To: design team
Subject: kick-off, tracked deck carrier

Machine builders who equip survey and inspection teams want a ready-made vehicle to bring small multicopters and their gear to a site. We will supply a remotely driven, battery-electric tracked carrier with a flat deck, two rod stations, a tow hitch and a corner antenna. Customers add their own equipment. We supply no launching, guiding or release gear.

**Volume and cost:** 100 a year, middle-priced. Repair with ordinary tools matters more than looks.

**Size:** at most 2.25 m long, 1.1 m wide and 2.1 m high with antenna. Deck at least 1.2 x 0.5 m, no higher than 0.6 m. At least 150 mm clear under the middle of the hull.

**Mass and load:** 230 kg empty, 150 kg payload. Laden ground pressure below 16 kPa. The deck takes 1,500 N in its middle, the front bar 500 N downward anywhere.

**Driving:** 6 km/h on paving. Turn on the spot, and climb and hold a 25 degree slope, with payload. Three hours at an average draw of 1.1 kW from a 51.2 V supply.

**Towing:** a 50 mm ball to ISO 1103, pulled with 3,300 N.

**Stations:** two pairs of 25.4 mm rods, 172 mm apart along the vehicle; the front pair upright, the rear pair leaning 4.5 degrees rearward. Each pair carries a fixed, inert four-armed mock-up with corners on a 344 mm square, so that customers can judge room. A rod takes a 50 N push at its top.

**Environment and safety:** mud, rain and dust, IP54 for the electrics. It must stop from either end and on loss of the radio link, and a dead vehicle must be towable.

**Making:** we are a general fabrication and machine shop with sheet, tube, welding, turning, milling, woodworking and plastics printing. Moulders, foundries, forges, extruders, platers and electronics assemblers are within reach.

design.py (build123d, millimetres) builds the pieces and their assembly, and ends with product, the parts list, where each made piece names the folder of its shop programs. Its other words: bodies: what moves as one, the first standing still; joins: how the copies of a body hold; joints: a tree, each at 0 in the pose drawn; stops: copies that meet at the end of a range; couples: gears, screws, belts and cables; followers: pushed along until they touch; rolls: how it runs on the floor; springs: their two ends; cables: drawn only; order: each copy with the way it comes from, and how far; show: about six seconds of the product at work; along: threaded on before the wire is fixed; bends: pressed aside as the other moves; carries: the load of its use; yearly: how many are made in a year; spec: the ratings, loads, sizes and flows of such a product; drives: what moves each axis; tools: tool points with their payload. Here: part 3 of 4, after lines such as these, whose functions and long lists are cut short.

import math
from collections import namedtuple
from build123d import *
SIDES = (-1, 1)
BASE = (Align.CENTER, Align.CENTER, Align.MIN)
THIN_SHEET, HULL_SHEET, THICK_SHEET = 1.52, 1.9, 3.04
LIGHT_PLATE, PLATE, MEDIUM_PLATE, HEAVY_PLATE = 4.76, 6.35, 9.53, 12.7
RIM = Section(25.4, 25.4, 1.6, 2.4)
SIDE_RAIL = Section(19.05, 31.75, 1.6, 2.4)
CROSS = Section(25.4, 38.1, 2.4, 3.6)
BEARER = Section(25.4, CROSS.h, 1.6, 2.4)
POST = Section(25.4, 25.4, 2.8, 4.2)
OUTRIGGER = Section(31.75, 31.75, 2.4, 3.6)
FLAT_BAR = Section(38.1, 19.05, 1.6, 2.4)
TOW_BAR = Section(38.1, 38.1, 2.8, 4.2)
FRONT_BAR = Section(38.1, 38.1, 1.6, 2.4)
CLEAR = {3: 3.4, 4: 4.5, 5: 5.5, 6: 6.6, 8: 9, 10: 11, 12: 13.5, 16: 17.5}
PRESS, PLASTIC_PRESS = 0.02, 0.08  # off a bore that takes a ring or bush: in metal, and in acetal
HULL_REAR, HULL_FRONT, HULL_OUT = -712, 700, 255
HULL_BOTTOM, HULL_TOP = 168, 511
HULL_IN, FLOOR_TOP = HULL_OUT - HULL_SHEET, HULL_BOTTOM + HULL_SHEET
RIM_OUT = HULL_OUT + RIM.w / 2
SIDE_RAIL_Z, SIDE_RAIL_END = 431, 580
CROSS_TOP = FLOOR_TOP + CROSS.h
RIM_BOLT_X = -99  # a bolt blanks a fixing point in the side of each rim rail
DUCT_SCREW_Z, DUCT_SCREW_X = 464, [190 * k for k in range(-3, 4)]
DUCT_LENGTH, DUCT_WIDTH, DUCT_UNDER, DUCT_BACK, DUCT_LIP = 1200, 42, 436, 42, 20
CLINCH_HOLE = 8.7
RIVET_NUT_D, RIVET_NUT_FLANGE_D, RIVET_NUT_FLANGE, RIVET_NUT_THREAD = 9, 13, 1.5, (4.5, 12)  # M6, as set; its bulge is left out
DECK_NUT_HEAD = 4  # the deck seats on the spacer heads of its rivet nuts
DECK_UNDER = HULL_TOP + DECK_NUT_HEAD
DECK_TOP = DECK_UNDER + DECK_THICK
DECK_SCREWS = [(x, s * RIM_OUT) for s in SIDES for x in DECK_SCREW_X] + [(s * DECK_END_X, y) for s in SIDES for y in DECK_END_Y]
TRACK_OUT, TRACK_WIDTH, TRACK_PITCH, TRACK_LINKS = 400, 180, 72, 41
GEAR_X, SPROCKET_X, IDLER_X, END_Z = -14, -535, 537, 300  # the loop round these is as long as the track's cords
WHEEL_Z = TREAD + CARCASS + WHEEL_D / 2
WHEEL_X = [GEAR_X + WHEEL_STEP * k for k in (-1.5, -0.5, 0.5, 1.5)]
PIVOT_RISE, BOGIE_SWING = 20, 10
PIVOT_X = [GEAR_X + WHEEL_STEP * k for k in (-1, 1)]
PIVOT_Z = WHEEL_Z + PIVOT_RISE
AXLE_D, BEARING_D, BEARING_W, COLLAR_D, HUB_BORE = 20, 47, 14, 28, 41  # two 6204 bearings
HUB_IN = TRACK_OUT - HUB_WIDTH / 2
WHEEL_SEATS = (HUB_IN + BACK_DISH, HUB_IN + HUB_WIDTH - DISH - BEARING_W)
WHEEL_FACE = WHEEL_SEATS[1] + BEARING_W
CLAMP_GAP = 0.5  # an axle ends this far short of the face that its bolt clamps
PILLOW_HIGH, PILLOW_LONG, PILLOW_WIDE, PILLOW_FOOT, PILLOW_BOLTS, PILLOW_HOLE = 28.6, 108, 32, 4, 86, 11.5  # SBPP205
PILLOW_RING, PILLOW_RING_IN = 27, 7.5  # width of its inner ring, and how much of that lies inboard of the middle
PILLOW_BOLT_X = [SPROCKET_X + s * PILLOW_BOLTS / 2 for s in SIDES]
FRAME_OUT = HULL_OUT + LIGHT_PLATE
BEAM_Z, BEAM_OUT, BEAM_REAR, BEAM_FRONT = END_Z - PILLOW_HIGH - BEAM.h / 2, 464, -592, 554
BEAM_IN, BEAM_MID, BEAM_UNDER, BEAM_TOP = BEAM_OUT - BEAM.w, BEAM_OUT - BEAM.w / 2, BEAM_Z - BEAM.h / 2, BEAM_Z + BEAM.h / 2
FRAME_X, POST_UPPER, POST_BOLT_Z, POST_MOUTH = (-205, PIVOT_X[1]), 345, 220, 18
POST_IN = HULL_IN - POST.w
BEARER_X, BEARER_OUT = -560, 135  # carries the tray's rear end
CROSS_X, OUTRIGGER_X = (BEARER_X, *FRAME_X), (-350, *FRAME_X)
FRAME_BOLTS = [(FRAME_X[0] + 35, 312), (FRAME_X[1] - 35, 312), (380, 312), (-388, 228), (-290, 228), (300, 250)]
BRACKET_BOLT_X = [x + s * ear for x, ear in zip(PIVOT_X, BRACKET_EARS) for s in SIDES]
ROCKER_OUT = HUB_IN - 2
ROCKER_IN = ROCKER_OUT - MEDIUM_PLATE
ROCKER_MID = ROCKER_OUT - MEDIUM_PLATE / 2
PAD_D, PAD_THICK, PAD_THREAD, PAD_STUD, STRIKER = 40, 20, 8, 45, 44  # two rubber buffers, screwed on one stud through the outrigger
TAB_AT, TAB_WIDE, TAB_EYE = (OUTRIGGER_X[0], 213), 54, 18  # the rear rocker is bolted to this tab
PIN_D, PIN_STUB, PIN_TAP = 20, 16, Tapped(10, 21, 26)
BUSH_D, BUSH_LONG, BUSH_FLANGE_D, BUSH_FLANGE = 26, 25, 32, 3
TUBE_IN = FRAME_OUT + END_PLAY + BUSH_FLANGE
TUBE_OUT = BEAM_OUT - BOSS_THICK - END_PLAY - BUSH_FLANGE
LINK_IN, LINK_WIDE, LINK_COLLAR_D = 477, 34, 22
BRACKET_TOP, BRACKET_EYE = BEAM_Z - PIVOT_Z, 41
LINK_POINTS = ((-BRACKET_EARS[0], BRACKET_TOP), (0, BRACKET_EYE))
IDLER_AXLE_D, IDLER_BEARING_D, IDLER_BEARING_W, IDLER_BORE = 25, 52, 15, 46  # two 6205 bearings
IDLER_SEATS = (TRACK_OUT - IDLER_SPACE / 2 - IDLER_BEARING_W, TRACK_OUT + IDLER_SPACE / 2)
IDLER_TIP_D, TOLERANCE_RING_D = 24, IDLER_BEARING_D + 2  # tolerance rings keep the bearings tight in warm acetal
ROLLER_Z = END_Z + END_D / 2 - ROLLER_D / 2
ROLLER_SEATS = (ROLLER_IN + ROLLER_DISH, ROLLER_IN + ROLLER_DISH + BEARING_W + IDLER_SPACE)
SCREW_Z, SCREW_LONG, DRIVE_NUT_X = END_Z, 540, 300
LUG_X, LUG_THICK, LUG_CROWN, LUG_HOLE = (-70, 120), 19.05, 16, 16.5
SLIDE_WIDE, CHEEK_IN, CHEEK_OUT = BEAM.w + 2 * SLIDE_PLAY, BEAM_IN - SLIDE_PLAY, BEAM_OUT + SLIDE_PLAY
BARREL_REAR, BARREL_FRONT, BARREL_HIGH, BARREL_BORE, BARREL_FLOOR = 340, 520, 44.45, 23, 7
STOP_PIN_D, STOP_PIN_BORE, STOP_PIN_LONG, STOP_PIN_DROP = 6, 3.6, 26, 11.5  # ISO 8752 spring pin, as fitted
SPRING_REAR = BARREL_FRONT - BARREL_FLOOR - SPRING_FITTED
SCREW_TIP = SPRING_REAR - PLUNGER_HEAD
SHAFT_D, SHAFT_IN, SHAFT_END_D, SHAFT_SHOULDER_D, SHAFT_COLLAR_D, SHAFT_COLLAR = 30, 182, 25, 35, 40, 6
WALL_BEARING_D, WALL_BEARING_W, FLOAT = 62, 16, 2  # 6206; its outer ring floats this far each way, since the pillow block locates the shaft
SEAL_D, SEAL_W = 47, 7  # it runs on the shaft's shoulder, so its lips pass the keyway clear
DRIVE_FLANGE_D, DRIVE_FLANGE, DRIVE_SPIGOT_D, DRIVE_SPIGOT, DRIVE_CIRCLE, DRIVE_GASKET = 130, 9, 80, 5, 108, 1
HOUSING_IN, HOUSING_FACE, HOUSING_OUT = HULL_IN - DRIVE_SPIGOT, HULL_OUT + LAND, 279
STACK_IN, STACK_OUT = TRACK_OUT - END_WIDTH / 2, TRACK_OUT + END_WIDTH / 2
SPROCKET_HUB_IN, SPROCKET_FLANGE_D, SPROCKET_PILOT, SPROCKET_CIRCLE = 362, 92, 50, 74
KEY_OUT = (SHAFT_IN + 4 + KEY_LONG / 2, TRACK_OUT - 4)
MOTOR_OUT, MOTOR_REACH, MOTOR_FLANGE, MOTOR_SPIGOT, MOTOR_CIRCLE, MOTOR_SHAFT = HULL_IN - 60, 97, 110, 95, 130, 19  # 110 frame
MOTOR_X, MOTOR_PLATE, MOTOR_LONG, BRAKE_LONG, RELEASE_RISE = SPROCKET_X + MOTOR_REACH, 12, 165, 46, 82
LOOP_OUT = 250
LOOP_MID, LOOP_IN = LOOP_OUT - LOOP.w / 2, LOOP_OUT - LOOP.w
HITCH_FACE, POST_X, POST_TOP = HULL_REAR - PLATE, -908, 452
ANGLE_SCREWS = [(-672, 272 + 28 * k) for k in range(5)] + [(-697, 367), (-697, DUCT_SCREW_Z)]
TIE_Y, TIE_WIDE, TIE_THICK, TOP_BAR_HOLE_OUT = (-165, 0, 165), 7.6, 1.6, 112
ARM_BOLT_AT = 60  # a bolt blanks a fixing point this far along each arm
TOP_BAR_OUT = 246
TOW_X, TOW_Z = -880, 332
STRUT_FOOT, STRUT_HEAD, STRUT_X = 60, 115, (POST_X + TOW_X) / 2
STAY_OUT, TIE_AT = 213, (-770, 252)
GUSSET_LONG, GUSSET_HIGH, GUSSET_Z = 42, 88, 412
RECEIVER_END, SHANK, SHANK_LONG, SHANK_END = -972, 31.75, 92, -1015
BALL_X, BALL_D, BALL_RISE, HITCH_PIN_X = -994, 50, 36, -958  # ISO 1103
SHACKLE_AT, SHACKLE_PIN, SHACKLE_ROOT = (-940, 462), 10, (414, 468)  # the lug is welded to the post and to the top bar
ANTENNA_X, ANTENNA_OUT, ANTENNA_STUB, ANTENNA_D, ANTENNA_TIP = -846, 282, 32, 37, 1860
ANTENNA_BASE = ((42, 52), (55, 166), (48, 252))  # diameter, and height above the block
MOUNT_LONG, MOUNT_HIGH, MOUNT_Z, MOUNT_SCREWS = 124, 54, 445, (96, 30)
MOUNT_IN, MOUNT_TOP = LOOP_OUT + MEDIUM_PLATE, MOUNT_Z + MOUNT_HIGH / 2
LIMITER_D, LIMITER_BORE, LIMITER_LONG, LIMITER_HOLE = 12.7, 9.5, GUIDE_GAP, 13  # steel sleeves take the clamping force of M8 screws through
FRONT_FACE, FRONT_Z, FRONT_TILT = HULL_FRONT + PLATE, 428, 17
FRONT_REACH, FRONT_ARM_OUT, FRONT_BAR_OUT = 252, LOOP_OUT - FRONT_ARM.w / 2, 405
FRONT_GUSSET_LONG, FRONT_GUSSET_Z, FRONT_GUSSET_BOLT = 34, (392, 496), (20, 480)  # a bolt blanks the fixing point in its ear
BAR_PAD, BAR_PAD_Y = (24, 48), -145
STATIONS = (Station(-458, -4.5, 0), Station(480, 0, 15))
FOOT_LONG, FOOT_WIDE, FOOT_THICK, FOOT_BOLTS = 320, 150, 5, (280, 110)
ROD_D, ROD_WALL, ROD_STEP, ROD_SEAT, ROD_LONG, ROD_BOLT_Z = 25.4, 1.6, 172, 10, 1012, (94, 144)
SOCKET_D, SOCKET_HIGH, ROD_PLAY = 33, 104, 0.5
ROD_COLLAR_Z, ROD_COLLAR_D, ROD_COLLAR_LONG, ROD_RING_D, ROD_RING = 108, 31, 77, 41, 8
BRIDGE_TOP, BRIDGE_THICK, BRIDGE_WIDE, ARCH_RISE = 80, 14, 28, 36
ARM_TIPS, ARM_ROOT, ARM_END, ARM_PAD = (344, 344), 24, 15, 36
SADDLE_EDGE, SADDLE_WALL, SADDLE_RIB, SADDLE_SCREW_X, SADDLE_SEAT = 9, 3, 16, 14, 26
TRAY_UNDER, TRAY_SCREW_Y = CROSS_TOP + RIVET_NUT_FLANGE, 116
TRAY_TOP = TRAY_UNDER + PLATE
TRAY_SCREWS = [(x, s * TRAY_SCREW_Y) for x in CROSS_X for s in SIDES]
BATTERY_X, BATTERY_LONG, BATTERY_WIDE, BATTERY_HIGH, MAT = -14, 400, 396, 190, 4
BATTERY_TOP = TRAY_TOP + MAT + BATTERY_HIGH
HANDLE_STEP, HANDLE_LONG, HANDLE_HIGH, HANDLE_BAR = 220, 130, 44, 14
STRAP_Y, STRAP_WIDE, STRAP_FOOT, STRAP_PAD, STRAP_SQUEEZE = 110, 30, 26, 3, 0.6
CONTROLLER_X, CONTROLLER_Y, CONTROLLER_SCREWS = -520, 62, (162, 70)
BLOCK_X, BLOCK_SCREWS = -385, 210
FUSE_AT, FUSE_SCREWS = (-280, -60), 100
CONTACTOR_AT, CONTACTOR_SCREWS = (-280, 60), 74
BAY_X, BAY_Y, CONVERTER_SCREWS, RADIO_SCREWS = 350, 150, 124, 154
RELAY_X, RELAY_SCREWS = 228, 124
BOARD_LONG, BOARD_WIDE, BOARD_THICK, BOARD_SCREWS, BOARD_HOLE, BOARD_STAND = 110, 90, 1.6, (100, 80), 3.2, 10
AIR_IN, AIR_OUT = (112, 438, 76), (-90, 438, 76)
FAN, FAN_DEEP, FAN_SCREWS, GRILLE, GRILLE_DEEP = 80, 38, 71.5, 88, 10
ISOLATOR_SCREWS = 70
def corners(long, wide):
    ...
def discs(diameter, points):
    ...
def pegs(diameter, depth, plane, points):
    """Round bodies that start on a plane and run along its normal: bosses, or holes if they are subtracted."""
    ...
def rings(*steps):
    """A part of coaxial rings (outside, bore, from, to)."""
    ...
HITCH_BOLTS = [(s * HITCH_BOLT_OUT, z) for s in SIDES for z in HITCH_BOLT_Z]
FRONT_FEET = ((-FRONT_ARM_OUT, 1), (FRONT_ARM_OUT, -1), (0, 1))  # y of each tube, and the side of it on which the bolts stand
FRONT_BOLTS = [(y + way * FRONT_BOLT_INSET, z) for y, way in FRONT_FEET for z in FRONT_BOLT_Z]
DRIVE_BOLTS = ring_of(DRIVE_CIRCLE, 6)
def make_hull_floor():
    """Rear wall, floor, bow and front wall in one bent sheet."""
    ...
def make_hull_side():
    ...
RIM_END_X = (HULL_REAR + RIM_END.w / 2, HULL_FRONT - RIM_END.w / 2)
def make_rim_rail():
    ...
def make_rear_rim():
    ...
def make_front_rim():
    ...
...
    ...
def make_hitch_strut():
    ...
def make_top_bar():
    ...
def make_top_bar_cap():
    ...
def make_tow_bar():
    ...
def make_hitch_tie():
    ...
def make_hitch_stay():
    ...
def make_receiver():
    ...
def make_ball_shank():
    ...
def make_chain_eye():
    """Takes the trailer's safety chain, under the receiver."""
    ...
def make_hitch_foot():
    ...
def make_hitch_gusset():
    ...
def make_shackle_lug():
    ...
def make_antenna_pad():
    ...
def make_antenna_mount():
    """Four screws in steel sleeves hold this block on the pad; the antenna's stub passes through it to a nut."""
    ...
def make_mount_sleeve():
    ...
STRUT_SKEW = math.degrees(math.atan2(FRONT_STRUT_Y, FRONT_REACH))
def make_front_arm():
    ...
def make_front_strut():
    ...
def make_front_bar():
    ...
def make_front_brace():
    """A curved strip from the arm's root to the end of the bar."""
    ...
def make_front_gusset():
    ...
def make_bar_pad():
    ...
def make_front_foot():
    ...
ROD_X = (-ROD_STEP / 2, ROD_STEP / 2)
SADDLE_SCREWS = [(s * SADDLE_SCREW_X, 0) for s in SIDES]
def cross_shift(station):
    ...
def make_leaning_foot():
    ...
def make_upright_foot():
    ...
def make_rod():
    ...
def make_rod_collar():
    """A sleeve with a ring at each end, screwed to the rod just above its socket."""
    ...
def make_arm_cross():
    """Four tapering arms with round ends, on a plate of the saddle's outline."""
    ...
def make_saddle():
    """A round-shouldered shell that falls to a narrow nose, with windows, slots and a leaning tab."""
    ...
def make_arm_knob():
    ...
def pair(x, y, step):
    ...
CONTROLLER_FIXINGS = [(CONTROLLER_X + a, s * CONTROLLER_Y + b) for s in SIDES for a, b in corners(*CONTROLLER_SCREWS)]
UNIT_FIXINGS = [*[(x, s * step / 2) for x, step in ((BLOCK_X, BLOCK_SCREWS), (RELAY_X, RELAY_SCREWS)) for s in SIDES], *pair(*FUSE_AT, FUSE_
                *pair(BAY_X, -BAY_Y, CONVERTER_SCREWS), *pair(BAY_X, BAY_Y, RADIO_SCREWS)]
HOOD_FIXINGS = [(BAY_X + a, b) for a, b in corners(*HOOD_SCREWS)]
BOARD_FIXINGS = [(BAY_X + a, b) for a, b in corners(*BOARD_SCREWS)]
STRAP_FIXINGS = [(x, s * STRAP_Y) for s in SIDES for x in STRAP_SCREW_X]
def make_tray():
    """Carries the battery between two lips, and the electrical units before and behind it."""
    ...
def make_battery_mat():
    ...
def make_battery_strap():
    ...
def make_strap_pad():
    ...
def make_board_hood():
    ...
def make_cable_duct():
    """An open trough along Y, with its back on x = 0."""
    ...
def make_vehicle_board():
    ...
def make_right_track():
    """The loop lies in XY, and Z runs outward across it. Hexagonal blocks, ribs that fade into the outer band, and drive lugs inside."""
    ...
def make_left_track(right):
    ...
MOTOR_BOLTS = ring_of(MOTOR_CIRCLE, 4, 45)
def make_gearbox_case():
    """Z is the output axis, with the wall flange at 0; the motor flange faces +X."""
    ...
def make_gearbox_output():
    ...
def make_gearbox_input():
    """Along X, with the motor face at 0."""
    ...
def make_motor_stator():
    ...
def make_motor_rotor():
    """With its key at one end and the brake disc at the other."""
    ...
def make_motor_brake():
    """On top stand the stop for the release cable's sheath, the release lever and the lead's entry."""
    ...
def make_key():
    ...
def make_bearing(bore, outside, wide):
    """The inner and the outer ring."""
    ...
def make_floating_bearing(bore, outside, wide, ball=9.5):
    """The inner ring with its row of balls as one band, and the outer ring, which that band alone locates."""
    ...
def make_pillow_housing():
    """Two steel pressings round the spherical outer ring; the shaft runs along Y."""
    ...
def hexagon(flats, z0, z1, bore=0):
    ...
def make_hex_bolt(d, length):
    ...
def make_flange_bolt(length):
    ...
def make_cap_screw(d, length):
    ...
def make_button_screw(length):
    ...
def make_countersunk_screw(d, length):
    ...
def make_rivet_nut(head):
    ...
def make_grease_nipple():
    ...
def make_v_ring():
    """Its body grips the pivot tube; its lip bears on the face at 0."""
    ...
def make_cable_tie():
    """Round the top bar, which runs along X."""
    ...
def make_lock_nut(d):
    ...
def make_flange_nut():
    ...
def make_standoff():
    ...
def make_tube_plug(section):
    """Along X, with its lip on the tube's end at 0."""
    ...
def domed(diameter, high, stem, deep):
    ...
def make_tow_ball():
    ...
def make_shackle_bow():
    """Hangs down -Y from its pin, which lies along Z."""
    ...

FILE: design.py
def make_antenna_base():
    """Stands on its mount at 0, with its stub and N socket below."""
    starts = [0, *[top for d, top in ANTENNA_BASE]]
    with BuildPart() as base:
        add(rings((14, 0, -MOUNT_HIGH - 26, 0), (ANTENNA_STUB, 0, -MOUNT_HIGH - 8, 0), *[(d, 0, z, top) for (d, top), z in zip(ANTENNA_BASE, starts)]))
        add(rings((60, 52, starts[2] - 30, starts[2] - 27)), mode=Mode.SUBTRACT)
        add(rings((ANTENNA_D, 0, starts[-1] - 60, starts[-1])), mode=Mode.SUBTRACT)
    return base.part


# ---------------------------------------------------------------- bought: electrical units

def unit(long, wide, high, screws, studs, foot=4):
    """A case on a base that two or four M5 screws hold; studs are (x, y, diameter) of its terminals and sockets."""
    reach = [2 * max(abs(p[k]) for p in screws) + 14 for k in (0, 1)]
    with BuildPart() as case:
        with BuildSketch():
            RectangleRounded(max(long, reach[0]), max(wide, reach[1]), 4)
            add(discs(CLEAR[5], screws), mode=Mode.SUBTRACT)
        extrude(amount=foot)
        with BuildSketch():
            RectangleRounded(long, wide, 4)
        extrude(amount=high)
        for x, y, d in studs:
            add(pegs(d, STUD, Plane.XY.offset(high), [(x, y)]))
    return case.part


STUD, UNIT_FOOT = 10, 4
CONTROLLER_HIGH, BLOCK_HIGH, FUSE_HIGH, CONTACTOR_HIGH, CONVERTER_HIGH, RADIO_HIGH, RELAY_HIGH = 45, 24, 32, 62, 34, 40, 60
CONTROLLER_PORTS = {"plus": (60, 20, 12), "minus": (60, -20, 12), "motor": (0, 0, 22), "sensors": (-32, 0, 12), "bus left": (-60, 22, 10), "bus right": (-60, -22, 10)}
BLOCK_PORTS = {"plus in": (15, 20, 14), "minus in": (-15, 0, 14), "plus left": (15, 82, 12), "plus right": (15, -42, 12),
               "minus left": (-15, 42, 12), "minus right": (-15, -82, 12), "minus tap": (-15, -62, 6)}
FUSE_PORTS = {"in": (28, 0, 14), "out": (-28, 0, 14)}
CONTACTOR_PORTS = {"in": (13, 12, 14), "out": (-15, -12, 14), "coil": (16, -16, 8), "tap": (-2, -2, 5), "feedback": (-16, 16, 8)}
CONVERTER_PORTS = {"plus": (-40, -16, 8), "minus": (-22, -16, 8), "out": (-33, 22, 10)}
RADIO_PORTS = {"board": (-33, -24, 10), "antenna": (-52, 16, 10), "rear camera": (-26, 16, 10), "front camera": (52, 0, 10), "relay": (-56, -24, 10)}
RELAY_PORTS = {"contactor": (0, -36, 9), "front stop": (0, -18, 9), "board": (0, 0, 9), "radio": (0, 18, 9), "rear stop": (0, 36, 9)}
BATTERY_PORTS = {"plus": (-170, -60, 18), "minus": (-170, 0, 18), "charge": (-170, 50, 16), "bus": (170, -70, 10)}


def make_controller():
    with BuildPart() as controller:
        add(unit(146, 90, CONTROLLER_HIGH, corners(*CONTROLLER_SCREWS), CONTROLLER_PORTS.values()))
        with Locations(*[(0, s * 45, z) for s in SIDES for z in (12, 20, 28, 36)]):
            Box(130, 10, 4, mode=Mode.SUBTRACT)
    return controller.part


def make_battery():
    with BuildPart() as battery:
        with BuildSketch():
            RectangleRounded(BATTERY_LONG, BATTERY_WIDE, 12)
        extrude(amount=BATTERY_HIGH)
        for x, y, d in BATTERY_PORTS.values():
            add(pegs(d, STUD, Plane.XY.offset(BATTERY_HIGH), [(x, y)]))
        for x, y in pair(0, 0, HANDLE_STEP):
            with BuildSketch(Plane.YZ.offset(x)):
                with Locations((0, BATTERY_HIGH)):
                    RectangleRounded(HANDLE_LONG, 2 * HANDLE_HIGH, 20)
                    RectangleRounded(HANDLE_LONG - 2 * HANDLE_BAR, 2 * (HANDLE_HIGH - HANDLE_BAR), 8, mode=Mode.SUBTRACT)
            extrude(amount=HANDLE_BAR / 2, both=True)
    return battery.part


def make_fan():
    """Frame, struts, hub and blades in one"""
    with BuildPart() as fan:
        with BuildSketch():
            RectangleRounded(FAN, FAN, 4)
            Circle(AIR_IN[2] / 2, mode=Mode.SUBTRACT)
            Circle(18)
            add(discs(CLEAR[4], corners(FAN_SCREWS, FAN_SCREWS)), mode=Mode.SUBTRACT)
        extrude(amount=FAN_DEEP)
        with Locations((0, 0, FAN_DEEP - 2)):
            Box(FAN, 3, 4)
            Box(3, FAN, 4)
        with Locations((0, 0, FAN_DEEP / 2 - 2)):
            with PolarLocations(26, 5):
                Box(19, 1.5, 24, rotation=(40, 0, 0))
    return fan.part


def make_air_grille():
    """Louvres that shed water downward; the filter mat behind them is left out"""
    with BuildPart() as grille:
        with BuildSketch():
            RectangleRounded(GRILLE, GRILLE, 6)
            add(discs(CLEAR[4], corners(FAN_SCREWS, FAN_SCREWS)), mode=Mode.SUBTRACT)
        extrude(amount=GRILLE_DEEP)
        with BuildSketch(Plane.YZ):
            with GridLocations(10, 0, 6, 1):
                Polygon((1, 0), (9, 0), (-1, GRILLE_DEEP), (-9, GRILLE_DEEP), align=None)
        extrude(amount=30, both=True, mode=Mode.SUBTRACT)
    return grille.part


def make_camera():
    """Day and infrared lenses side by side, on an M12 stud."""
    with BuildPart() as camera:
        with BuildSketch():
            RectangleRounded(64, 42, 8)
        extrude(amount=52)
        add(pegs(24, 8, Plane.XY.offset(52), pair(0, 0, 30)))
        add(pegs(16, 2, Plane.XY.offset(58), pair(0, 0, 30)), mode=Mode.SUBTRACT)
        add(rings((12, 0, -12, 0)))
    return camera.part


def make_isolator():
    with BuildPart() as isolator:
        with BuildSketch():
            RectangleRounded(ISOLATOR_SCREWS + 16, 62, 10)
            add(discs(CLEAR[5], pair(0, 0, ISOLATOR_SCREWS)), mode=Mode.SUBTRACT)
        extrude(amount=5)
        add(rings((50, 0, -45, 0), (44, 0, 5, 14)))
        with Locations((0, 0, 14)):
            Box(10, 44, 14, align=BASE)
        add(pegs(12, -STUD, Plane.XY.offset(-45), pair(0, 0, 32)))
    return isolator.part


def make_gland():
    with BuildPart() as gland:
        add(hexagon(19, 0, 3.5, 5.4))
        add(rings((16, 5.4, -8, 0), (15.2, 5.4, 3.5, 5.5), (21.2, 5.4, 5.5, 20), (17, 5.4, 20, 25)))
    return gland.part


# ---------------------------------------------------------------- places

def outward(side, x, z, out=0):
    """Z points away from the hull."""
    return Pos(x, side * out, z) * Rot(-90 * side, 0, 0)


def inward(side, x, z, out):
    return Pos(x, side * out, z) * Rot(90 * side, 0, 0)


def upright(side, out, thick, x=0, z=0):
    """A plate that is drawn in side view, with its inner face at out."""
    return Pos(x, out + thick if side > 0 else -out, z) * Rot(90, 0, 0)


def across(x, y, z):
    """A tube that runs toward +Y."""
    return Pos(x, y, z) * Rot(0, 0, 90)


def at_sprocket(side, out=0):
    return outward(side, SPROCKET_X, END_Z, out) * Rot(0, 0, -side * 90)


def facing(way, x, y, z):
    """Z points to the front (1) or the rear (-1), and Y up."""
    return Location(Plane((x, y, z), x_dir=(0, way, 0), z_dir=(way, 0, 0)))


def rear_wall(opening, inside=False):
    return facing(1, HULL_REAR + HULL_SHEET, *opening[:2]) if inside else facing(-1, HULL_REAR, *opening[:2])


def front_wall(opening, inside=False):
    return facing(-1, HULL_FRONT - HULL_SHEET, *opening[:2]) if inside else facing(1, HULL_FRONT, *opening[:2])


def over(side):
    """Turns a piece of the right side over, about X, for the left side."""
    return Rot(90 + 90 * side, 0, 0)


FRONT_PLANE = Pos(FRONT_FACE, 0, FRONT_Z) * Rot(0, -FRONT_TILT, 0)
ROD_PLACES = [Pos(s.x, 0, DECK_TOP) * Rot(0, s.lean, 0) * Pos(x, 0, s.lift) for s in STATIONS for x in ROD_X]
ROD_FIXINGS = list(zip(ROD_BOLT_Z, (SOCKET_D, ROD_COLLAR_D)))
BRIDGES = [Pos(s.x + cross_shift(s), 0, DECK_TOP + BRIDGE_TOP + s.lift) for s in STATIONS]
WHEELS = [(s, x) for s in SIDES for x in WHEEL_X]
PIVOTS = [(s, x) for s in SIDES for x in PIVOT_X]
BOARD_TOP = TRAY_TOP + BOARD_STAND + BOARD_THICK
LUG_FRONT, NUT_HIGH, THIN_NUT = LUG_X[1] + LUG_THICK / 2, 14.8, 8
PIN_WASHER, WASHER, WASHER10 = 4, 1.6, 2
PILLOW_FIXINGS = [(x, s * BEAM_MID) for s in SIDES for x in PILLOW_BOLT_X]
LINK_FIXINGS = [(PIVOT_X[0] + a, PIVOT_Z + b) for a, b in LINK_POINTS]
FIXING_POINTS = [*[outward(s, RIM_BOLT_X, HULL_TOP - RIM.h / 2, HULL_OUT + RIM.w) for s in SIDES],
                 *[Pos(0, s * LOOP_IN, 0) * UPPER_MEMBERS[1][0] * inward(s, ARM_BOLT_AT, 0, 0) for s in SIDES]]
FRAMES = [(s, x) for s in SIDES for x in FRAME_X]
GUSSET_FIXING = (FRONT_FACE + FRONT_GUSSET_BOLT[0], FRONT_GUSSET_BOLT[1])
MOUNT_FIXINGS = [(ANTENNA_X + a, MOUNT_Z + b) for a, b in corners(*MOUNT_SCREWS)]

if __name__ == "__main__":
    hull_side, rim_rail, side_rail, cross_member = make_hull_side(), make_rim_rail(), make_side_rail(), make_cross_member()
    frame_plate, outrigger, front_outrigger, side_beam = make_frame_plate(), make_outrigger(), make_front_outrigger(), make_side_beam()
    pillow_sleeve, rocker_tab, rocker_shaft, striker = make_pillow_sleeve(), make_rocker_tab(), make_rocker_shaft(), make_striker()
    front_bracket, rear_bracket, front_rocker, rear_rocker, v_link = make_front_bracket(), make_rear_bracket(), make_front_rocker(), make_rear_rocker(), make_v_link()
    wheel_hub, tyre, wheel_axle, wheel_spacer, link_spacer = make_wheel_hub(), make_tyre(), make_wheel_axle(), make_wheel_spacer(), make_link_spacer()
    pivot_pin, pivot_tube, pivot_boss, link_collar = make_pivot_pin(), make_pivot_tube(), make_pivot_boss(), make_link_collar()
    idler, idler_axle, idler_spacer, idler_collar = make_idler(), make_idler_axle(), make_idler_spacer(), make_idler_collar()
    return_roller, roller_axle, roller_spacer, beam_sleeve, limiter = make_return_roller(), make_roller_axle(), make_roller_spacer(), make_beam_sleeve(), make_mount_sleeve()
    hull_post, post_boss, outrigger_gusset = make_hull_post(), make_post_boss(), make_outrigger_gusset()
    inner_cheek, outer_cheek, cheek_spacer, axle_spacer = make_inner_cheek(), make_outer_cheek(), make_cheek_spacer(), make_axle_spacer()
    tension_lug, tapped_lug = make_screw_lug(), make_tapped_lug()
    spring_barrel, spring_plunger, recoil_spring = make_spring_barrel(), make_spring_plunger(), make_recoil_spring()
    drive_shaft, wall_housing, housing_gasket = make_drive_shaft(), make_wall_housing(), make_housing_gasket()
    sprocket_hub, inner_rim, outer_rim, drive_star, shaft_spacer = make_sprocket_hub(), make_inner_rim(), make_outer_rim(), make_drive_star(), make_shaft_spacer()
    hitch_stub, hitch_arm, hitch_post, hitch_diagonal, hitch_skid = make_hitch_stub(), make_hitch_arm(), make_hitch_post(), make_hitch_diagonal(), make_hitch_skid()
    hitch_strut, hitch_stay, hitch_foot, hitch_gusset, shackle_lug = make_hitch_strut(), make_hitch_stay(), make_hitch_foot(), make_hitch_gusset(), make_shackle_lug()
    top_bar_cap, front_arm, front_brace, front_foot = make_top_bar_cap(), make_front_arm(), make_front_brace(), make_front_foot()
    front_gusset, rod, rod_collar, arm_cross, saddle, arm_knob = make_front_gusset(), make_rod(), make_rod_collar(), make_arm_cross(), make_saddle(), make_arm_knob()
    battery_strap, strap_pad, cable_duct = make_battery_strap(), make_strap_pad(), make_cable_duct()

    track, key, controller, camera, gland = make_right_track(), make_key(), make_controller(), make_camera(), make_gland()
    gearbox_case, gearbox_output, gearbox_input = make_gearbox_case(), make_gearbox_output(), make_gearbox_input()
    motor_stator, motor_rotor, motor_brake = make_motor_stator(), make_motor_rotor(), make_motor_brake()
    wheel_inner, wheel_outer = make_bearing(AXLE_D, BEARING_D, BEARING_W)
    wall_inner, wall_outer = make_floating_bearing(SHAFT_D, WALL_BEARING_D, WALL_BEARING_W)

    idler_inner, idler_outer = make_bearing(IDLER_AXLE_D, IDLER_BEARING_D, IDLER_BEARING_W)
    pillow_housing, pillow_ring = make_pillow_housing(), rings((SHAFT_END_D + 8.8, SHAFT_END_D, 0, PILLOW_RING))
    shaft_seal, end_washer = rings((SEAL_D, SHAFT_SHOULDER_D, 0, SEAL_W)), rings((30, 13, 0, 6))
    v_ring, grease_nipple, cable_tie = make_v_ring(), make_grease_nipple(), make_cable_tie()
    stop_pad, pad_stud = rings((PAD_D, 8, 0, PAD_THREAD), (PAD_D, 0, PAD_THREAD, PAD_THICK)), rings((8, 0, -PAD_STUD, 0))
    pivot_bush = rings((BUSH_FLANGE_D, PIN_D, 0, BUSH_FLANGE), (BUSH_D, PIN_D, BUSH_FLANGE - BUSH_LONG, 0))
    tension_screw, plain_nut, thin_nut = rings((16, 0, -SCREW_LONG, 0)), hexagon(24, 0, NUT_HIGH, 16), hexagon(24, 0, THIN_NUT, 16)
    stop_pin = rings((STOP_PIN_D, STOP_PIN_BORE, -STOP_PIN_LONG / 2, STOP_PIN_LONG / 2))  # its slit is left out
    axle_bolt, link_bolt, shaft_bolt = make_flange_bolt(20), make_flange_bolt(40), make_flange_bolt(30)
    m6x16, m8x16, m8x40, m10x20, m10x25, m10x35, m10x45, m10x60, m12x30, m12x35 = (
        make_hex_bolt(*size) for size in ((6, 16), (8, 16), (8, 40), (10, 20), (10, 25), (10, 35), (10, 45), (10, 60), (12, 30), (12, 35)))
    cap3x6, cap4x20, cap4x60, cap5x8, cap5x16, cap5x40, cap6x8, cap8x20, cap8x25, cap8x30, cap8x45 = (
        make_cap_screw(*size) for size in ((3, 6), (4, 20), (4, 60), (5, 8), (5, 16), (5, 40), (6, 8), (8, 20), (8, 25), (8, 30), (8, 45)))
    button8, button10, button20, button25 = (make_button_screw(length) for length in (8, 10, 20, 25))
    deck_screw, star_screw = make_countersunk_screw(6, 30), make_countersunk_screw(8, 60)
    rivet_nut, deck_nut = make_rivet_nut(RIVET_NUT_FLANGE), make_rivet_nut(DECK_NUT_HEAD)
    tolerance_ring = rings((TOLERANCE_RING_D, IDLER_BEARING_D - PRESS, 0, IDLER_BEARING_W))
    nut4, nut5, nut8, nut10, nut12, flange_nut = *(make_lock_nut(d) for d in (4, 5, 8, 10, 12)), make_flange_nut()
    washer10, clinch_nut, insert, standoff = rings((20, 10.5, 0, WASHER10)), rings((11, 6, 0, 4), (CLINCH_HOLE, 6, -0.9, 0)), rings((6, 5, -8, 0)), make_standoff()
    stop_button, button_nut = rings((22, 0, -14, 0), (19, 0, -48, -14), (29, 0, 0, 12), (40, 0, 12, 26)), hexagon(27, 0, 5, 22)
    release_knob, air_grille = rings((10, 0, -45, -14), (16, 0, -14, 0), (24, 0, 0, 5), (8, 0, 5, 20), (32, 0, 20, 34)), make_air_grille()
    pin_washer, washer8, wide_washer6 = rings((25, 10.5, 0, PIN_WASHER)), rings((16, 8.4, 0, WASHER)), rings((18, 6.4, 0, WASHER))
    button16, cap5x10, gland_nut = make_button_screw(16), make_cap_screw(5, 10), hexagon(24, 0, 8, 16)
    nut_m12, rod_cap = hexagon(18, 0, 6, 12), domed(ROD_D + 1, 12, ROD_D - 2 * ROD_WALL - 0.1, 14)
    rim_plug, rail_plug, bar_plug = (make_tube_plug(s) for s in (RIM, SIDE_RAIL, FRONT_BAR))
    shackle_bow, shackle_pin = make_shackle_bow(), rings((SHACKLE_PIN, 0, -18, 18), (16, 0, 18, 26))
    tube_foot = MOUNT_TOP + ANTENNA_BASE[-1][1] - 60

    assembly = Compound(children=[
        Pos(0, 0, 0) * make_hull_floor(),  # Hull floor-1
        *[upright(s, HULL_IN, HULL_SHEET) * hull_side for s in SIDES],  # Hull side
        *[Pos(HULL_REAR, s * RIM_OUT, HULL_TOP - RIM.h / 2) * rim_rail for s in SIDES],  # Rim rail
        across(RIM_END_X[0], -HULL_IN, HULL_TOP - RIM.h / 2) * make_rear_rim(),  # Rear rim-1
        across(RIM_END_X[1], -HULL_IN, HULL_TOP - RIM.h / 2) * make_front_rim(),  # Front rim-1
        *[Pos(HULL_REAR, s * (HULL_OUT + SIDE_RAIL.w / 2), SIDE_RAIL_Z) * side_rail for s in SIDES],  # Side rail
        *[across(x, -POST_IN, CROSS_TOP - CROSS.h / 2) * cross_member for x in FRAME_X],  # Cross member
        across(BEARER_X, -BEARER_OUT, CROSS_TOP - BEARER.h / 2) * make_tray_bearer(),  # Tray bearer-1
        *[Pos(x, s * (HULL_IN - POST.w / 2), FLOOR_TOP) * Rot(0, -90, 0) * hull_post for s, x in FRAMES],  # Hull post
        *[inward(s, x, POST_BOLT_Z, HULL_IN) * post_boss for s, x in FRAMES],  # Post boss
        *[Pos(x, y, HULL_TOP) * deck_nut for x, y in DECK_SCREWS],  # Deck nut
        *[Pos(x, y, CROSS_TOP) * rivet_nut for x, y in TRAY_SCREWS],  # Tray nut
        *[at * rivet_nut for at in FIXING_POINTS],  # Fixing nut
        *[at * Pos(0, 0, RIVET_NUT_FLANGE) * m6x16 for at in FIXING_POINTS],  # Blanking bolt
        Pos(HULL_REAR + HULL_SHEET, -HULL_IN, ANGLE_MID) * make_right_corner_angle(),  # Right corner angle-1
        Pos(HULL_REAR + HULL_SHEET, HULL_IN, ANGLE_MID) * over(1) * make_left_corner_angle(),  # Left corner angle-1
        *[outward(s, x, z, HULL_OUT) * button8 for s in SIDES for x, z in ANGLE_SCREWS],  # Angle screw
        *[Pos(x, s * RIM_OUT, HULL_TOP - RIM.h / 2) * Rot(0, 0, a) * rim_plug for x, a in ((HULL_REAR, 0), (HULL_FRONT, 180)) for s in SIDES],  # Rim plug
        *[Pos(x, s * (HULL_OUT + SIDE_RAIL.w / 2), SIDE_RAIL_Z) * Rot(0, 0, a) * rail_plug for x, a in ((HULL_REAR, 0), (SIDE_RAIL_END, 180)) for s in SIDES],  # Rail plug
        Pos(0, 0, HULL_TOP) * make_deck_gasket(),  # Deck gasket-1
        Pos(0, 0, DECK_UNDER) * make_deck(),  # Deck-1
        *[Pos(x, y, DECK_TOP) * deck_screw for x, y in DECK_SCREWS],  # Deck screw

        upright(-1, TRACK_OUT, 0) * track,  # Right track-1
        upright(1, TRACK_OUT, 0) * make_left_track(track),  # Left track-1
        *[upright(s, HULL_OUT, LIGHT_PLATE) * frame_plate for s in SIDES],  # Frame plate
        *[Pos(x, s * FRAME_OUT, BEAM_Z) * Rot(0, 0, 90 * s) * outrigger for s in SIDES for x in OUTRIGGER_X[:2]],  # Outrigger
        *[Pos(OUTRIGGER_X[2], s * FRAME_OUT, BEAM_Z) * Rot(0, 0, 90 * s) * front_outrigger for s in SIDES],  # Front outrigger
        *[upright(s, ROCKER_IN - PLATE, PLATE, *TAB_AT) * rocker_tab for s in SIDES],  # Rocker tab
        *[facing(s, x - s * THICK_SHEET / 2, s * FRAME_OUT, BEAM_Z + OUTRIGGER.h / 2) * outrigger_gusset for s, x in FRAMES],  # Outrigger gusset
        *[Pos(BEAM_REAR, s * BEAM_MID, BEAM_Z) * over(s) * side_beam for s in SIDES],  # Side beam
        *[outward(s, x, BEAM_Z, BEAM_IN) * beam_sleeve for s in SIDES for x in BRACKET_BOLT_X],  # Beam sleeve
        *[Pos(x, y, BEAM_UNDER) * pillow_sleeve for x, y in PILLOW_FIXINGS],  # Pillow sleeve
        *[Pos(LUG_X[0], s * BEAM_MID, SCREW_Z) * tension_lug for s in SIDES],  # Screw lug
        *[Pos(LUG_X[1], s * BEAM_MID, SCREW_Z) * tapped_lug for s in SIDES],  # Tapped lug
        *[facing(w, PIVOT_X[1] + w * OUTRIGGER.w / 2, s * ROCKER_MID, BEAM_Z) * stop_pad for s in SIDES for w in SIDES],  # Stop pad
        *[facing(1, PIVOT_X[1] + PAD_STUD / 2, s * ROCKER_MID, BEAM_Z) * pad_stud for s in SIDES],  # Pad stud
        *[inward(s, x, z, HULL_IN) * m10x25 for s in SIDES for x, z in FRAME_BOLTS],  # Frame bolt
        *[outward(s, x, z, FRAME_OUT) * nut10 for s in SIDES for x, z in FRAME_BOLTS],  # Frame nut
        *[outward(s, x, POST_BOLT_Z, FRAME_OUT) * m10x25 for s, x in FRAMES],  # Post bolt
        *[upright(s, BEAM_OUT, PLATE, PIVOT_X[0], PIVOT_Z) * rear_bracket for s in SIDES],  # Rear bracket
        *[upright(s, BEAM_OUT, PLATE, PIVOT_X[1], PIVOT_Z) * front_bracket for s in SIDES],  # Front bracket
        *[outward(s, x, BEAM_Z, BEAM_OUT + PLATE) * m10x45 for s in SIDES for x in BRACKET_BOLT_X[1:]],  # Bracket bolt
        *[inward(s, x, BEAM_Z, BEAM_IN) * nut10 for s in SIDES for x in BRACKET_BOLT_X],  # Bracket nut
        *[inward(s, x, PIVOT_Z, BEAM_OUT) * Rot(0, 0, 90 - 90 * s) * pivot_boss for s, x in PIVOTS],  # Pivot boss
        *[outward(s, x + a, PIVOT_Z + b, BEAM_OUT + PLATE) * m8x16 for s, x in PIVOTS for a, b in BOSS_BOLTS],  # Boss bolt
        *[outward(s, PIVOT_X[0], PIVOT_Z) * rocker_shaft for s in SIDES],  # Rocker shaft
        *[outward(s, PIVOT_X[1], PIVOT_Z) * pivot_pin for s in SIDES],  # Pivot pin
        *[inward(s, x, PIVOT_Z, HULL_OUT) * pin_washer for s, x in PIVOTS],  # Pin washer
        *[inward(s, x, PIVOT_Z, HULL_OUT - PIN_WASHER) * m10x20 for s, x in PIVOTS],  # Pin bolt
        *[outward(s, PIVOT_X[1], PIVOT_Z, BEAM_OUT - CLAMP_GAP) * grease_nipple for s in SIDES],  # Grease nipple

        *[upright(s, ROCKER_IN, MEDIUM_PLATE, PIVOT_X[0], PIVOT_Z) * rear_rocker for s in SIDES],  # Rear rocker
        *[outward(s, *TAB_AT, ROCKER_OUT) * m12x35 for s in SIDES],  # Tab bolt
        *[inward(s, *TAB_AT, ROCKER_IN - PLATE) * nut12 for s in SIDES],  # Tab nut
        *[upright(s, ROCKER_IN, MEDIUM_PLATE, PIVOT_X[1], PIVOT_Z) * front_rocker for s in SIDES],  # Front rocker
        *[Pos(PIVOT_X[1], s * ROCKER_MID, PIVOT_Z) * Rot(0, w * BOGIE_SWING, 0) * facing(w, w * PAD_FACE, 0, BRACKET_TOP) * striker for s in SIDES for w in SIDES],  # Striker
        *[outward(s, PIVOT_X[1], PIVOT_Z) * pivot_tube for s in SIDES],  # Pivot tube
        *[place * pivot_bush for s in SIDES for place in (inward(s, PIVOT_X[1], PIVOT_Z, TUBE_IN), outward(s, PIVOT_X[1], PIVOT_Z, TUBE_OUT))],  # Pivot bush
        *[place * v_ring for s in SIDES for place in (outward(s, PIVOT_X[1], PIVOT_Z, FRAME_OUT), inward(s, PIVOT_X[1], PIVOT_Z, BOSS_FACE))],  # Pivot seal
        *[outward(s, x, WHEEL_Z) * wheel_axle for s, x in WHEELS],  # Wheel axle
        *[inward(s, x, WHEEL_Z, ROCKER_IN) * axle_bolt for s, x in WHEELS],  # Rocker bolt
        *[outward(s, x, WHEEL_Z) * wheel_hub for s, x in WHEELS],  # Wheel hub
        *[place * tyre for s, x in WHEELS for place in (outward(s, x, WHEEL_Z, HUB_IN), inward(s, x, WHEEL_Z, HUB_OUT))],  # Tyre
        *[outward(s, x, WHEEL_Z, out) * wheel_inner for s, x in WHEELS for out in WHEEL_SEATS],  # Wheel inner ring
        *[outward(s, x, WHEEL_Z, out) * wheel_outer for s, x in WHEELS for out in WHEEL_SEATS],  # Wheel outer ring
        *[outward(s, x, WHEEL_Z, WHEEL_SEATS[0] + BEARING_W) * wheel_spacer for s, x in WHEELS],  # Wheel spacer
        *[outward(s, x, WHEEL_Z, WHEEL_FACE) * axle_bolt for s in SIDES for x in WHEEL_X[1:]],  # Wheel bolt
        *[outward(s, WHEEL_X[0], WHEEL_Z, WHEEL_FACE) * link_spacer for s in SIDES],  # Link spacer
        *[upright(s, LINK_IN, PLATE, PIVOT_X[0], PIVOT_Z) * v_link for s in SIDES],  # V link
        *[outward(s, WHEEL_X[0], WHEEL_Z, LINK_IN + PLATE) * link_bolt for s in SIDES],  # Link bolt
        *[outward(s, x, z, BEAM_OUT + PLATE) * link_collar for s in SIDES for x, z in LINK_FIXINGS],  # Link collar
        *[outward(s, *LINK_FIXINGS[0], LINK_IN + PLATE) * m10x60 for s in SIDES],  # Upper link bolt
        *[outward(s, *LINK_FIXINGS[1], LINK_IN + PLATE) * m10x35 for s in SIDES],  # Lower link bolt
        *[inward(s, *LINK_FIXINGS[1], BEAM_OUT) * nut10 for s in SIDES],  # Link nut

        *[upright(s, CHEEK_IN - PLATE, PLATE, IDLER_X, END_Z) * inner_cheek for s in SIDES],  # Inner cheek
        *[upright(s, CHEEK_OUT, PLATE, IDLER_X, END_Z) * outer_cheek for s in SIDES],  # Outer cheek
        *[Pos(BARREL_REAR, s * BEAM_MID, SCREW_Z) * spring_barrel for s in SIDES],  # Spring barrel
        *[outward(s, x, z, CHEEK_IN) * cheek_spacer for s in SIDES for x, z in LOWER_BOLTS],  # Cheek spacer
        *[outward(s, x, z, CHEEK_OUT + PLATE) * m8x40 for s in SIDES for x, z in CHEEK_BOLTS],  # Cheek bolt
        *[outward(s, IDLER_X, END_Z, CHEEK_IN) * axle_spacer for s in SIDES],  # Axle spacer
        *[outward(s, IDLER_X, END_Z, IDLER_FACE) * idler_collar for s in SIDES],  # Idler collar
        *[outward(s, IDLER_X, END_Z) * idler_axle for s in SIDES],  # Idler axle
        *[outward(s, IDLER_X, END_Z) * idler for s in SIDES],  # Idler
        *[outward(s, IDLER_X, END_Z, out) * idler_inner for s in SIDES for out in IDLER_SEATS],  # Idler inner ring
        *[outward(s, IDLER_X, END_Z, out) * idler_outer for s in SIDES for out in IDLER_SEATS],  # Idler outer ring
        *[outward(s, IDLER_X, END_Z, out) * tolerance_ring for s in SIDES for out in IDLER_SEATS],  # Tolerance ring
        *[outward(s, IDLER_X, END_Z, IDLER_SEATS[0] + IDLER_BEARING_W) * idler_spacer for s in SIDES],  # Idler spacer
        *[outward(s, IDLER_X, END_Z, CHEEK_OUT + PLATE) * shaft_bolt for s in SIDES],  # Idler bolt
        *[facing(1, SCREW_TIP, s * BEAM_MID, SCREW_Z) * tension_screw for s in SIDES],  # Tension screw
        *[facing(1, LUG_FRONT, s * BEAM_MID, SCREW_Z) * plain_nut for s in SIDES],  # Lock nut
        *[facing(1, DRIVE_NUT_X, s * BEAM_MID, SCREW_Z) * plain_nut for s in SIDES],  # Drive nut
        *[facing(1, DRIVE_NUT_X + NUT_HIGH, s * BEAM_MID, SCREW_Z) * thin_nut for s in SIDES],  # Jam nut
        *[facing(1, SPRING_REAR, s * BEAM_MID, SCREW_Z) * spring_plunger for s in SIDES],  # Spring plunger
        *[facing(1, SPRING_REAR, s * BEAM_MID, SCREW_Z) * recoil_spring for s in SIDES],  # Recoil spring
        *[outward(s, *STOP_PIN, BEAM_MID) * stop_pin for s in SIDES],  # Stop pin

        *[outward(s, GEAR_X, ROLLER_Z) * roller_axle for s in SIDES],  # Roller axle
        *[outward(s, GEAR_X, ROLLER_Z) * return_roller for s in SIDES],  # Return roller
        *[outward(s, GEAR_X, ROLLER_Z, out) * wheel_inner for s in SIDES for out in ROLLER_SEATS],  # Roller inner ring
        *[outward(s, GEAR_X, ROLLER_Z, out) * wheel_outer for s in SIDES for out in ROLLER_SEATS],  # Roller outer ring
        *[outward(s, GEAR_X, ROLLER_Z, ROLLER_SEATS[0] + BEARING_W) * roller_spacer for s in SIDES],  # Roller spacer
        *[outward(s, GEAR_X, ROLLER_Z, ROLLER_FACE) * axle_bolt for s in SIDES],  # Roller bolt
        *[inward(s, GEAR_X, ROLLER_Z, HULL_IN) * shaft_bolt for s in SIDES],  # Roller foot bolt

        *[outward(s, SPROCKET_X, END_Z) * wall_housing for s in SIDES],  # Wall housing
        *[outward(s, SPROCKET_X, END_Z, HULL_OUT) * housing_gasket for s in SIDES],  # Housing gasket
        *[outward(s, SPROCKET_X + a, END_Z + b, HOUSING_FACE + DRIVE_FLANGE) * cap8x30 for s in SIDES for a, b in DRIVE_BOLTS],  # Housing screw
        *[outward(s, SPROCKET_X, END_Z, HOUSING_IN + FLOAT) * wall_inner for s in SIDES],  # Wall inner ring
        *[outward(s, SPROCKET_X, END_Z, HOUSING_IN + FLOAT) * wall_outer for s in SIDES],  # Wall outer ring
        *[outward(s, SPROCKET_X, END_Z, HOUSING_OUT - SEAL_W) * shaft_seal for s in SIDES],  # Shaft seal
        *[at_sprocket(s) * drive_shaft for s in SIDES],  # Drive shaft
        *[at_sprocket(s, out) * key for s in SIDES for out in KEY_OUT],  # Key
        *[at_sprocket(s) * sprocket_hub for s in SIDES],  # Sprocket hub
        *[at_sprocket(s, STACK_IN) * inner_rim for s in SIDES],  # Inner rim
        *[at_sprocket(s, GAP_IN) * drive_star for s in SIDES],  # Drive star
        *[at_sprocket(s, GAP_IN) * Pos(a, b) * limiter for s in SIDES for a, b in STAR_SCREWS],  # Star sleeve
        *[at_sprocket(s, STACK_OUT) * Rot(180, 0, 0) * outer_rim for s in SIDES],  # Outer rim
        *[at_sprocket(s, STACK_OUT) * Pos(a, b) * star_screw for s in SIDES for a, b in STAR_SCREWS],  # Star screw
        *[at_sprocket(s, SPROCKET_HUB_IN) * Pos(a, b) * Rot(180, 0, 0) * cap8x20 for s in SIDES for a, b in SPROCKET_BOLTS],  # Sprocket screw
        *[at_sprocket(s, STACK_OUT) * shaft_spacer for s in SIDES],  # Shaft spacer
        *[Pos(SPROCKET_X, s * BEAM_MID, END_Z) * pillow_housing for s in SIDES],  # Pillow block
        *[outward(s, SPROCKET_X, END_Z, END_SEAT) * pillow_ring for s in SIDES],  # Pillow inner ring
        *[Pos(x, y, BEAM_UNDER) * Rot(180, 0, 0) * m10x60 for x, y in PILLOW_FIXINGS],  # Pillow bolt
        *[Pos(x, y, BEAM_TOP + PILLOW_FOOT) * washer10 for x, y in PILLOW_FIXINGS],  # Pillow washer
        *[Pos(x, y, BEAM_TOP + PILLOW_FOOT + WASHER10) * nut10 for x, y in PILLOW_FIXINGS],  # Pillow nut
        *[at_sprocket(s, SHAFT_FACE) * end_washer for s in SIDES],  # Shaft washer
        *[at_sprocket(s, SHAFT_FACE + 6) * shaft_bolt for s in SIDES],  # Shaft bolt
        *[outward(s, SPROCKET_X, END_Z, HULL_IN) * gearbox_case for s in SIDES],  # Gearbox case
        *[at_sprocket(s, HULL_IN) * gearbox_output for s in SIDES],  # Gearbox output
        *[Pos(MOTOR_X, s * MOTOR_OUT, END_Z) * gearbox_input for s in SIDES],  # Gearbox input
        *[Pos(MOTOR_X, s * MOTOR_OUT, END_Z) * motor_stator for s in SIDES],  # Motor stator
        *[Pos(MOTOR_X, s * MOTOR_OUT, END_Z) * motor_rotor for s in SIDES],  # Motor rotor
        *[Pos(MOTOR_X, s * MOTOR_OUT, END_Z) * motor_brake for s in SIDES],  # Motor brake
        *[facing(1, MOTOR_X + MOTOR_PLATE, s * MOTOR_OUT + a, END_Z + b) * cap8x25 for s in SIDES for a, b in MOTOR_BOLTS],  # Motor screw

        *[facing(s, HULL_REAR - PLATE * (s > 0), 0, 0) * hitch_foot for s in SIDES],  # Hitch foot
        *[Pos(0, s * LOOP_MID, 0) * UPPER_MEMBERS[0][0] * hitch_stub for s in SIDES],  # Hitch stub
        *[Pos(0, s * LOOP_MID, 0) * UPPER_MEMBERS[1][0] * hitch_arm for s in SIDES],  # Hitch arm
        *[Pos(0, s * LOOP_MID, 0) * LOWER_MEMBERS[0][0] * hitch_post for s in SIDES],  # Hitch post
        *[Pos(0, s * LOOP_MID, 0) * LOWER_MEMBERS[1][0] * hitch_diagonal for s in SIDES],  # Hitch diagonal
        *[Pos(0, s * LOOP_MID, 0) * LOWER_MEMBERS[2][0] * hitch_skid for s in SIDES],  # Hitch skid
        *[Pos(STRUT_X, 0, 0) * Rot(0, 0, 90 * s) * STRUT_MEMBER[0] * hitch_strut for s in SIDES],  # Hitch strut
        *[Pos(TOW_X + TOW_BAR.w / 2, s * STAY_OUT, TOW_Z) * hitch_stay for s in SIDES],  # Hitch stay
        across(POST_X, -TOP_BAR_OUT, POST_TOP + FLAT_BAR.h / 2) * make_top_bar(),  # Top bar-1
        across(TOW_X, -LOOP_IN, TOW_Z) * make_tow_bar(),  # Tow bar-1
        across(TIE_AT[0], -LOOP_IN, TIE_AT[1]) * make_hitch_tie(),  # Hitch tie-1
        Pos(RECEIVER_END, 0, TOW_Z) * make_receiver(),  # Receiver-1
        Pos(TOW_FACE - 22, PLATE / 2, TOW_Z - TOW_BAR.h / 2) * Rot(90, 0, 0) * make_chain_eye(),  # Chain eye-1
        *[Pos(HITCH_FACE, s * (LOOP_OUT + THICK_SHEET * (s < 0)), GUSSET_Z) * Rot(0, 0, 180) * Rot(90, 0, 0) * hitch_gusset for s in SIDES],  # Hitch gusset
        *[upright(s, LOOP_MID - PLATE / 2, PLATE, *SHACKLE_AT) * shackle_lug for s in SIDES],  # Shackle lug
        outward(-1, ANTENNA_X, MOUNT_Z, LOOP_OUT) * make_antenna_pad(),  # Antenna pad-1
        *[outward(s, POST_X, POST_TOP + FLAT_BAR.h / 2, TOP_BAR_OUT) * top_bar_cap for s in SIDES],  # Top bar cap
        *[across(POST_X, y, POST_TOP + FLAT_BAR.h / 2) * cable_tie for y in TIE_Y],  # Cable tie
        *[facing(-1, HITCH_FACE, y, z) * m12x30 for y, z in HITCH_BOLTS],  # Hitch bolt
        *[rear_wall(at, inside=True) * Pos(0, 0, LIGHT_PLATE) * nut12 for at in HITCH_BOLTS],  # Hitch nut
        Pos(SHANK_END, 0, TOW_Z) * make_ball_shank(),  # Ball shank-1
        Pos(BALL_X, 0, TOW_Z + SHANK / 2) * make_tow_ball(),  # Tow ball-1
        Pos(BALL_X, 0, TOW_Z - SHANK / 2 - THIN_NUT) * thin_nut,  # Ball nut-1
        Pos(HITCH_PIN_X, 0, TOW_Z + TOW_BAR.h / 2) * make_hex_bolt(10, 80),  # Shank bolt-1
        Pos(HITCH_PIN_X, 0, TOW_Z - TOW_BAR.h / 2) * Rot(180, 0, 0) * nut10,  # Shank nut-1
        *[upright(s, LOOP_MID, 0, *SHACKLE_AT) * shackle_bow for s in SIDES],  # Shackle bow
        *[upright(s, LOOP_MID, 0, *SHACKLE_AT) * shackle_pin for s in SIDES],  # Shackle pin
        outward(-1, ANTENNA_X, MOUNT_Z, ANTENNA_OUT) * make_antenna_mount(),  # Antenna mount-1
        *[outward(-1, x, z, MOUNT_IN) * limiter for x, z in MOUNT_FIXINGS],  # Mount sleeve
        *[outward(-1, x, z, MOUNT_IN + LIMITER_LONG) * washer8 for x, z in MOUNT_FIXINGS],  # Mount washer
        *[outward(-1, x, z, MOUNT_IN + LIMITER_LONG + WASHER) * cap8x45 for x, z in MOUNT_FIXINGS],  # Mount screw
        Pos(ANTENNA_X, -ANTENNA_OUT, MOUNT_TOP) * make_antenna_base(),  # Antenna base-1
        Pos(ANTENNA_X, -ANTENNA_OUT, MOUNT_TOP - MOUNT_HIGH - 6) * hexagon(38, 0, 6, ANTENNA_STUB),  # Antenna nut-1
        Pos(ANTENNA_X, -ANTENNA_OUT, tube_foot) * rings((ANTENNA_D, ANTENNA_D - 5, 0, ANTENNA_TIP - 36 - tube_foot)),  # Antenna tube-1
        Pos(ANTENNA_X, -ANTENNA_OUT, ANTENNA_TIP - 36) * domed(ANTENNA_D + 1, 36, ANTENNA_D - 5, 15),  # Antenna cap-1

        *[facing(way, HULL_FRONT + PLATE * (way < 0), y, 0) * front_foot for y, way in FRONT_FEET],  # Front foot
        *[FRONT_PLANE * Pos(0, s * FRONT_ARM_OUT, 0) * front_arm for s in SIDES],  # Front arm
        FRONT_PLANE * Rot(0, 0, STRUT_SKEW) * make_front_strut(),  # Front strut-1
        FRONT_PLANE * across(FRONT_REACH + FRONT_BAR.w / 2, -FRONT_BAR_OUT, 0) * make_front_bar(),  # Front bar-1
        *[FRONT_PLANE * over(-s) * Pos(0, 0, -HEAVY_PLATE / 2) * front_brace for s in SIDES],  # Front brace
        *[FRONT_PLANE * Pos(FRONT_REACH + FRONT_BAR.w / 2, s * FRONT_BAR_OUT, 0) * Rot(0, 0, -90 * s) * bar_plug for s in SIDES],  # Front bar plug
        FRONT_PLANE * Pos(FRONT_REACH + FRONT_BAR.w / 2, BAR_PAD_Y, FRONT_BAR.h / 2) * make_bar_pad(),  # Bar pad-1
        *[upright(s, LOOP_OUT, THICK_SHEET, FRONT_FACE) * front_gusset for s in SIDES],  # Front gusset
        *[outward(s, *GUSSET_FIXING, LOOP_OUT + THICK_SHEET) * m8x16 for s in SIDES],  # Gusset bolt
        *[inward(s, *GUSSET_FIXING, LOOP_OUT) * nut8 for s in SIDES],  # Gusset nut
        *[facing(1, FRONT_FACE, y, z) * m10x25 for y, z in FRONT_BOLTS],  # Front bolt
        *[front_wall(at, inside=True) * nut10 for at in FRONT_BOLTS],  # Front nut

        Pos(STATIONS[0].x, 0, DECK_TOP) * make_leaning_foot(),  # Leaning foot-1
        Pos(STATIONS[1].x, 0, DECK_TOP) * make_upright_foot(),  # Upright foot-1

        *[Pos(x, y, DECK_TOP + FOOT_THICK) * wide_washer6 for x, y in STATION_BOLTS],  # Station washer
        *[Pos(x, y, DECK_TOP + FOOT_THICK + WASHER) * button25 for x, y in STATION_BOLTS],  # Station screw
        *[Pos(x, y, DECK_UNDER) * Rot(180, 0, 0) * flange_nut for x, y in STATION_BOLTS],  # Station nut
        *[at * Pos(0, 0, ROD_SEAT) * rod for at in ROD_PLACES],  # Rod
        *[at * Pos(0, 0, ROD_SEAT + ROD_LONG) * rod_cap for at in ROD_PLACES],  # Rod cap
        *[at * Pos(0, 0, ROD_COLLAR_Z) * rod_collar for at in ROD_PLACES],  # Rod collar
        *[at * outward(-1, 0, z, d / 2) * cap5x40 for at in ROD_PLACES for z, d in ROD_FIXINGS],  # Rod screw
        *[at * outward(1, 0, z, d / 2) * nut5 for at in ROD_PLACES for z, d in ROD_FIXINGS],  # Rod nut
        *[at * Pos(x, y) * insert for at in BRIDGES for x, y in SADDLE_SCREWS],  # Bridge insert
        *[at * arm_cross for at in BRIDGES],  # Arm cross
        *[at * Pos(0, 0, PLATE) * saddle for at in BRIDGES],  # Saddle
        *[at * Pos(x, y, PLATE + SADDLE_SEAT) * cap5x40 for at in BRIDGES for x, y in SADDLE_SCREWS],  # Saddle screw
        *[at * Pos(x, y, PLATE) * arm_knob for at in BRIDGES for x, y in corners(*ARM_TIPS)],  # Arm knob
        *[at * Pos(x, y) * Rot(180, 0, 0) * button16 for at in BRIDGES for x, y in corners(*ARM_TIPS)],  # Knob screw

        Pos(0, 0, TRAY_UNDER) * make_tray(),  # Tray-1
        *[Pos(x, y, TRAY_TOP) * button20 for x, y in TRAY_SCREWS],  # Tray screw
        Pos(BATTERY_X, 0, TRAY_TOP) * make_battery_mat(),  # Battery mat-1
        Pos(BATTERY_X, 0, TRAY_TOP + MAT) * make_battery(),  # Battery-1
        *[Pos(BATTERY_X, s * STRAP_Y, TRAY_TOP) * battery_strap for s in SIDES],  # Battery strap
        *[Pos(BATTERY_X, s * STRAP_Y, BATTERY_TOP) * strap_pad for s in SIDES],  # Strap pad
        *[Pos(x, y, TRAY_TOP + HULL_SHEET) * cap6x8 for x, y in STRAP_FIXINGS],  # Strap screw
        *[Pos(CONTROLLER_X, s * CONTROLLER_Y, TRAY_TOP) * controller for s in SIDES],  # Motor controller
        Pos(BLOCK_X, 0, TRAY_TOP) * unit(54, 192, BLOCK_HIGH, [(0, s * BLOCK_SCREWS / 2) for s in SIDES], BLOCK_PORTS.values()),  # Distribution block-1
        Pos(*FUSE_AT, TRAY_TOP) * unit(84, 36, FUSE_HIGH, pair(0, 0, FUSE_SCREWS), FUSE_PORTS.values()),  # Main fuse-1
        Pos(*CONTACTOR_AT, TRAY_TOP) * unit(58, 58, CONTACTOR_HIGH, pair(0, 0, CONTACTOR_SCREWS), CONTACTOR_PORTS.values()),  # Contactor-1
        Pos(BAY_X, -BAY_Y, TRAY_TOP) * unit(108, 72, CONVERTER_HIGH, pair(0, 0, CONVERTER_SCREWS), CONVERTER_PORTS.values()),  # Converter-1
        Pos(BAY_X, BAY_Y, TRAY_TOP) * unit(138, 76, RADIO_HIGH, pair(0, 0, RADIO_SCREWS), RADIO_PORTS.values()),  # Radio-1
        Pos(RELAY_X, 0, TRAY_TOP) * unit(36, 100, RELAY_HIGH, [(0, s * RELAY_SCREWS / 2) for s in SIDES], RELAY_PORTS.values()),  # Safety relay-1
        *[Pos(x, y, TRAY_TOP + UNIT_FOOT) * cap5x10 for x, y in CONTROLLER_FIXINGS + UNIT_FIXINGS],  # Unit screw
        *[Pos(x, y, TRAY_TOP) * standoff for x, y in BOARD_FIXINGS],  # Standoff
        Pos(BAY_X, 0, TRAY_TOP + BOARD_STAND) * make_vehicle_board(),  # Vehicle board-1
        *[Pos(x, y, BOARD_TOP) * cap3x6 for x, y in BOARD_FIXINGS],  # Board screw
        Pos(BAY_X, 0, TRAY_TOP) * make_board_hood(),  # Board hood-1
        *[Pos(x, y, TRAY_TOP + THIN_SHEET) * cap5x8 for x, y in HOOD_FIXINGS],  # Hood screw
        *[Pos(0, s * HULL_IN, DUCT_UNDER) * Rot(0, 0, 90 * s) * cable_duct for s in SIDES],  # Cable duct
        *[inward(s, x, DUCT_SCREW_Z, HULL_IN - THIN_SHEET) * clinch_nut for s in SIDES for x in DUCT_SCREW_X],  # Duct nut
        *[outward(s, x, DUCT_SCREW_Z, HULL_OUT) * button10 for s in SIDES for x in DUCT_SCREW_X],  # Duct screw
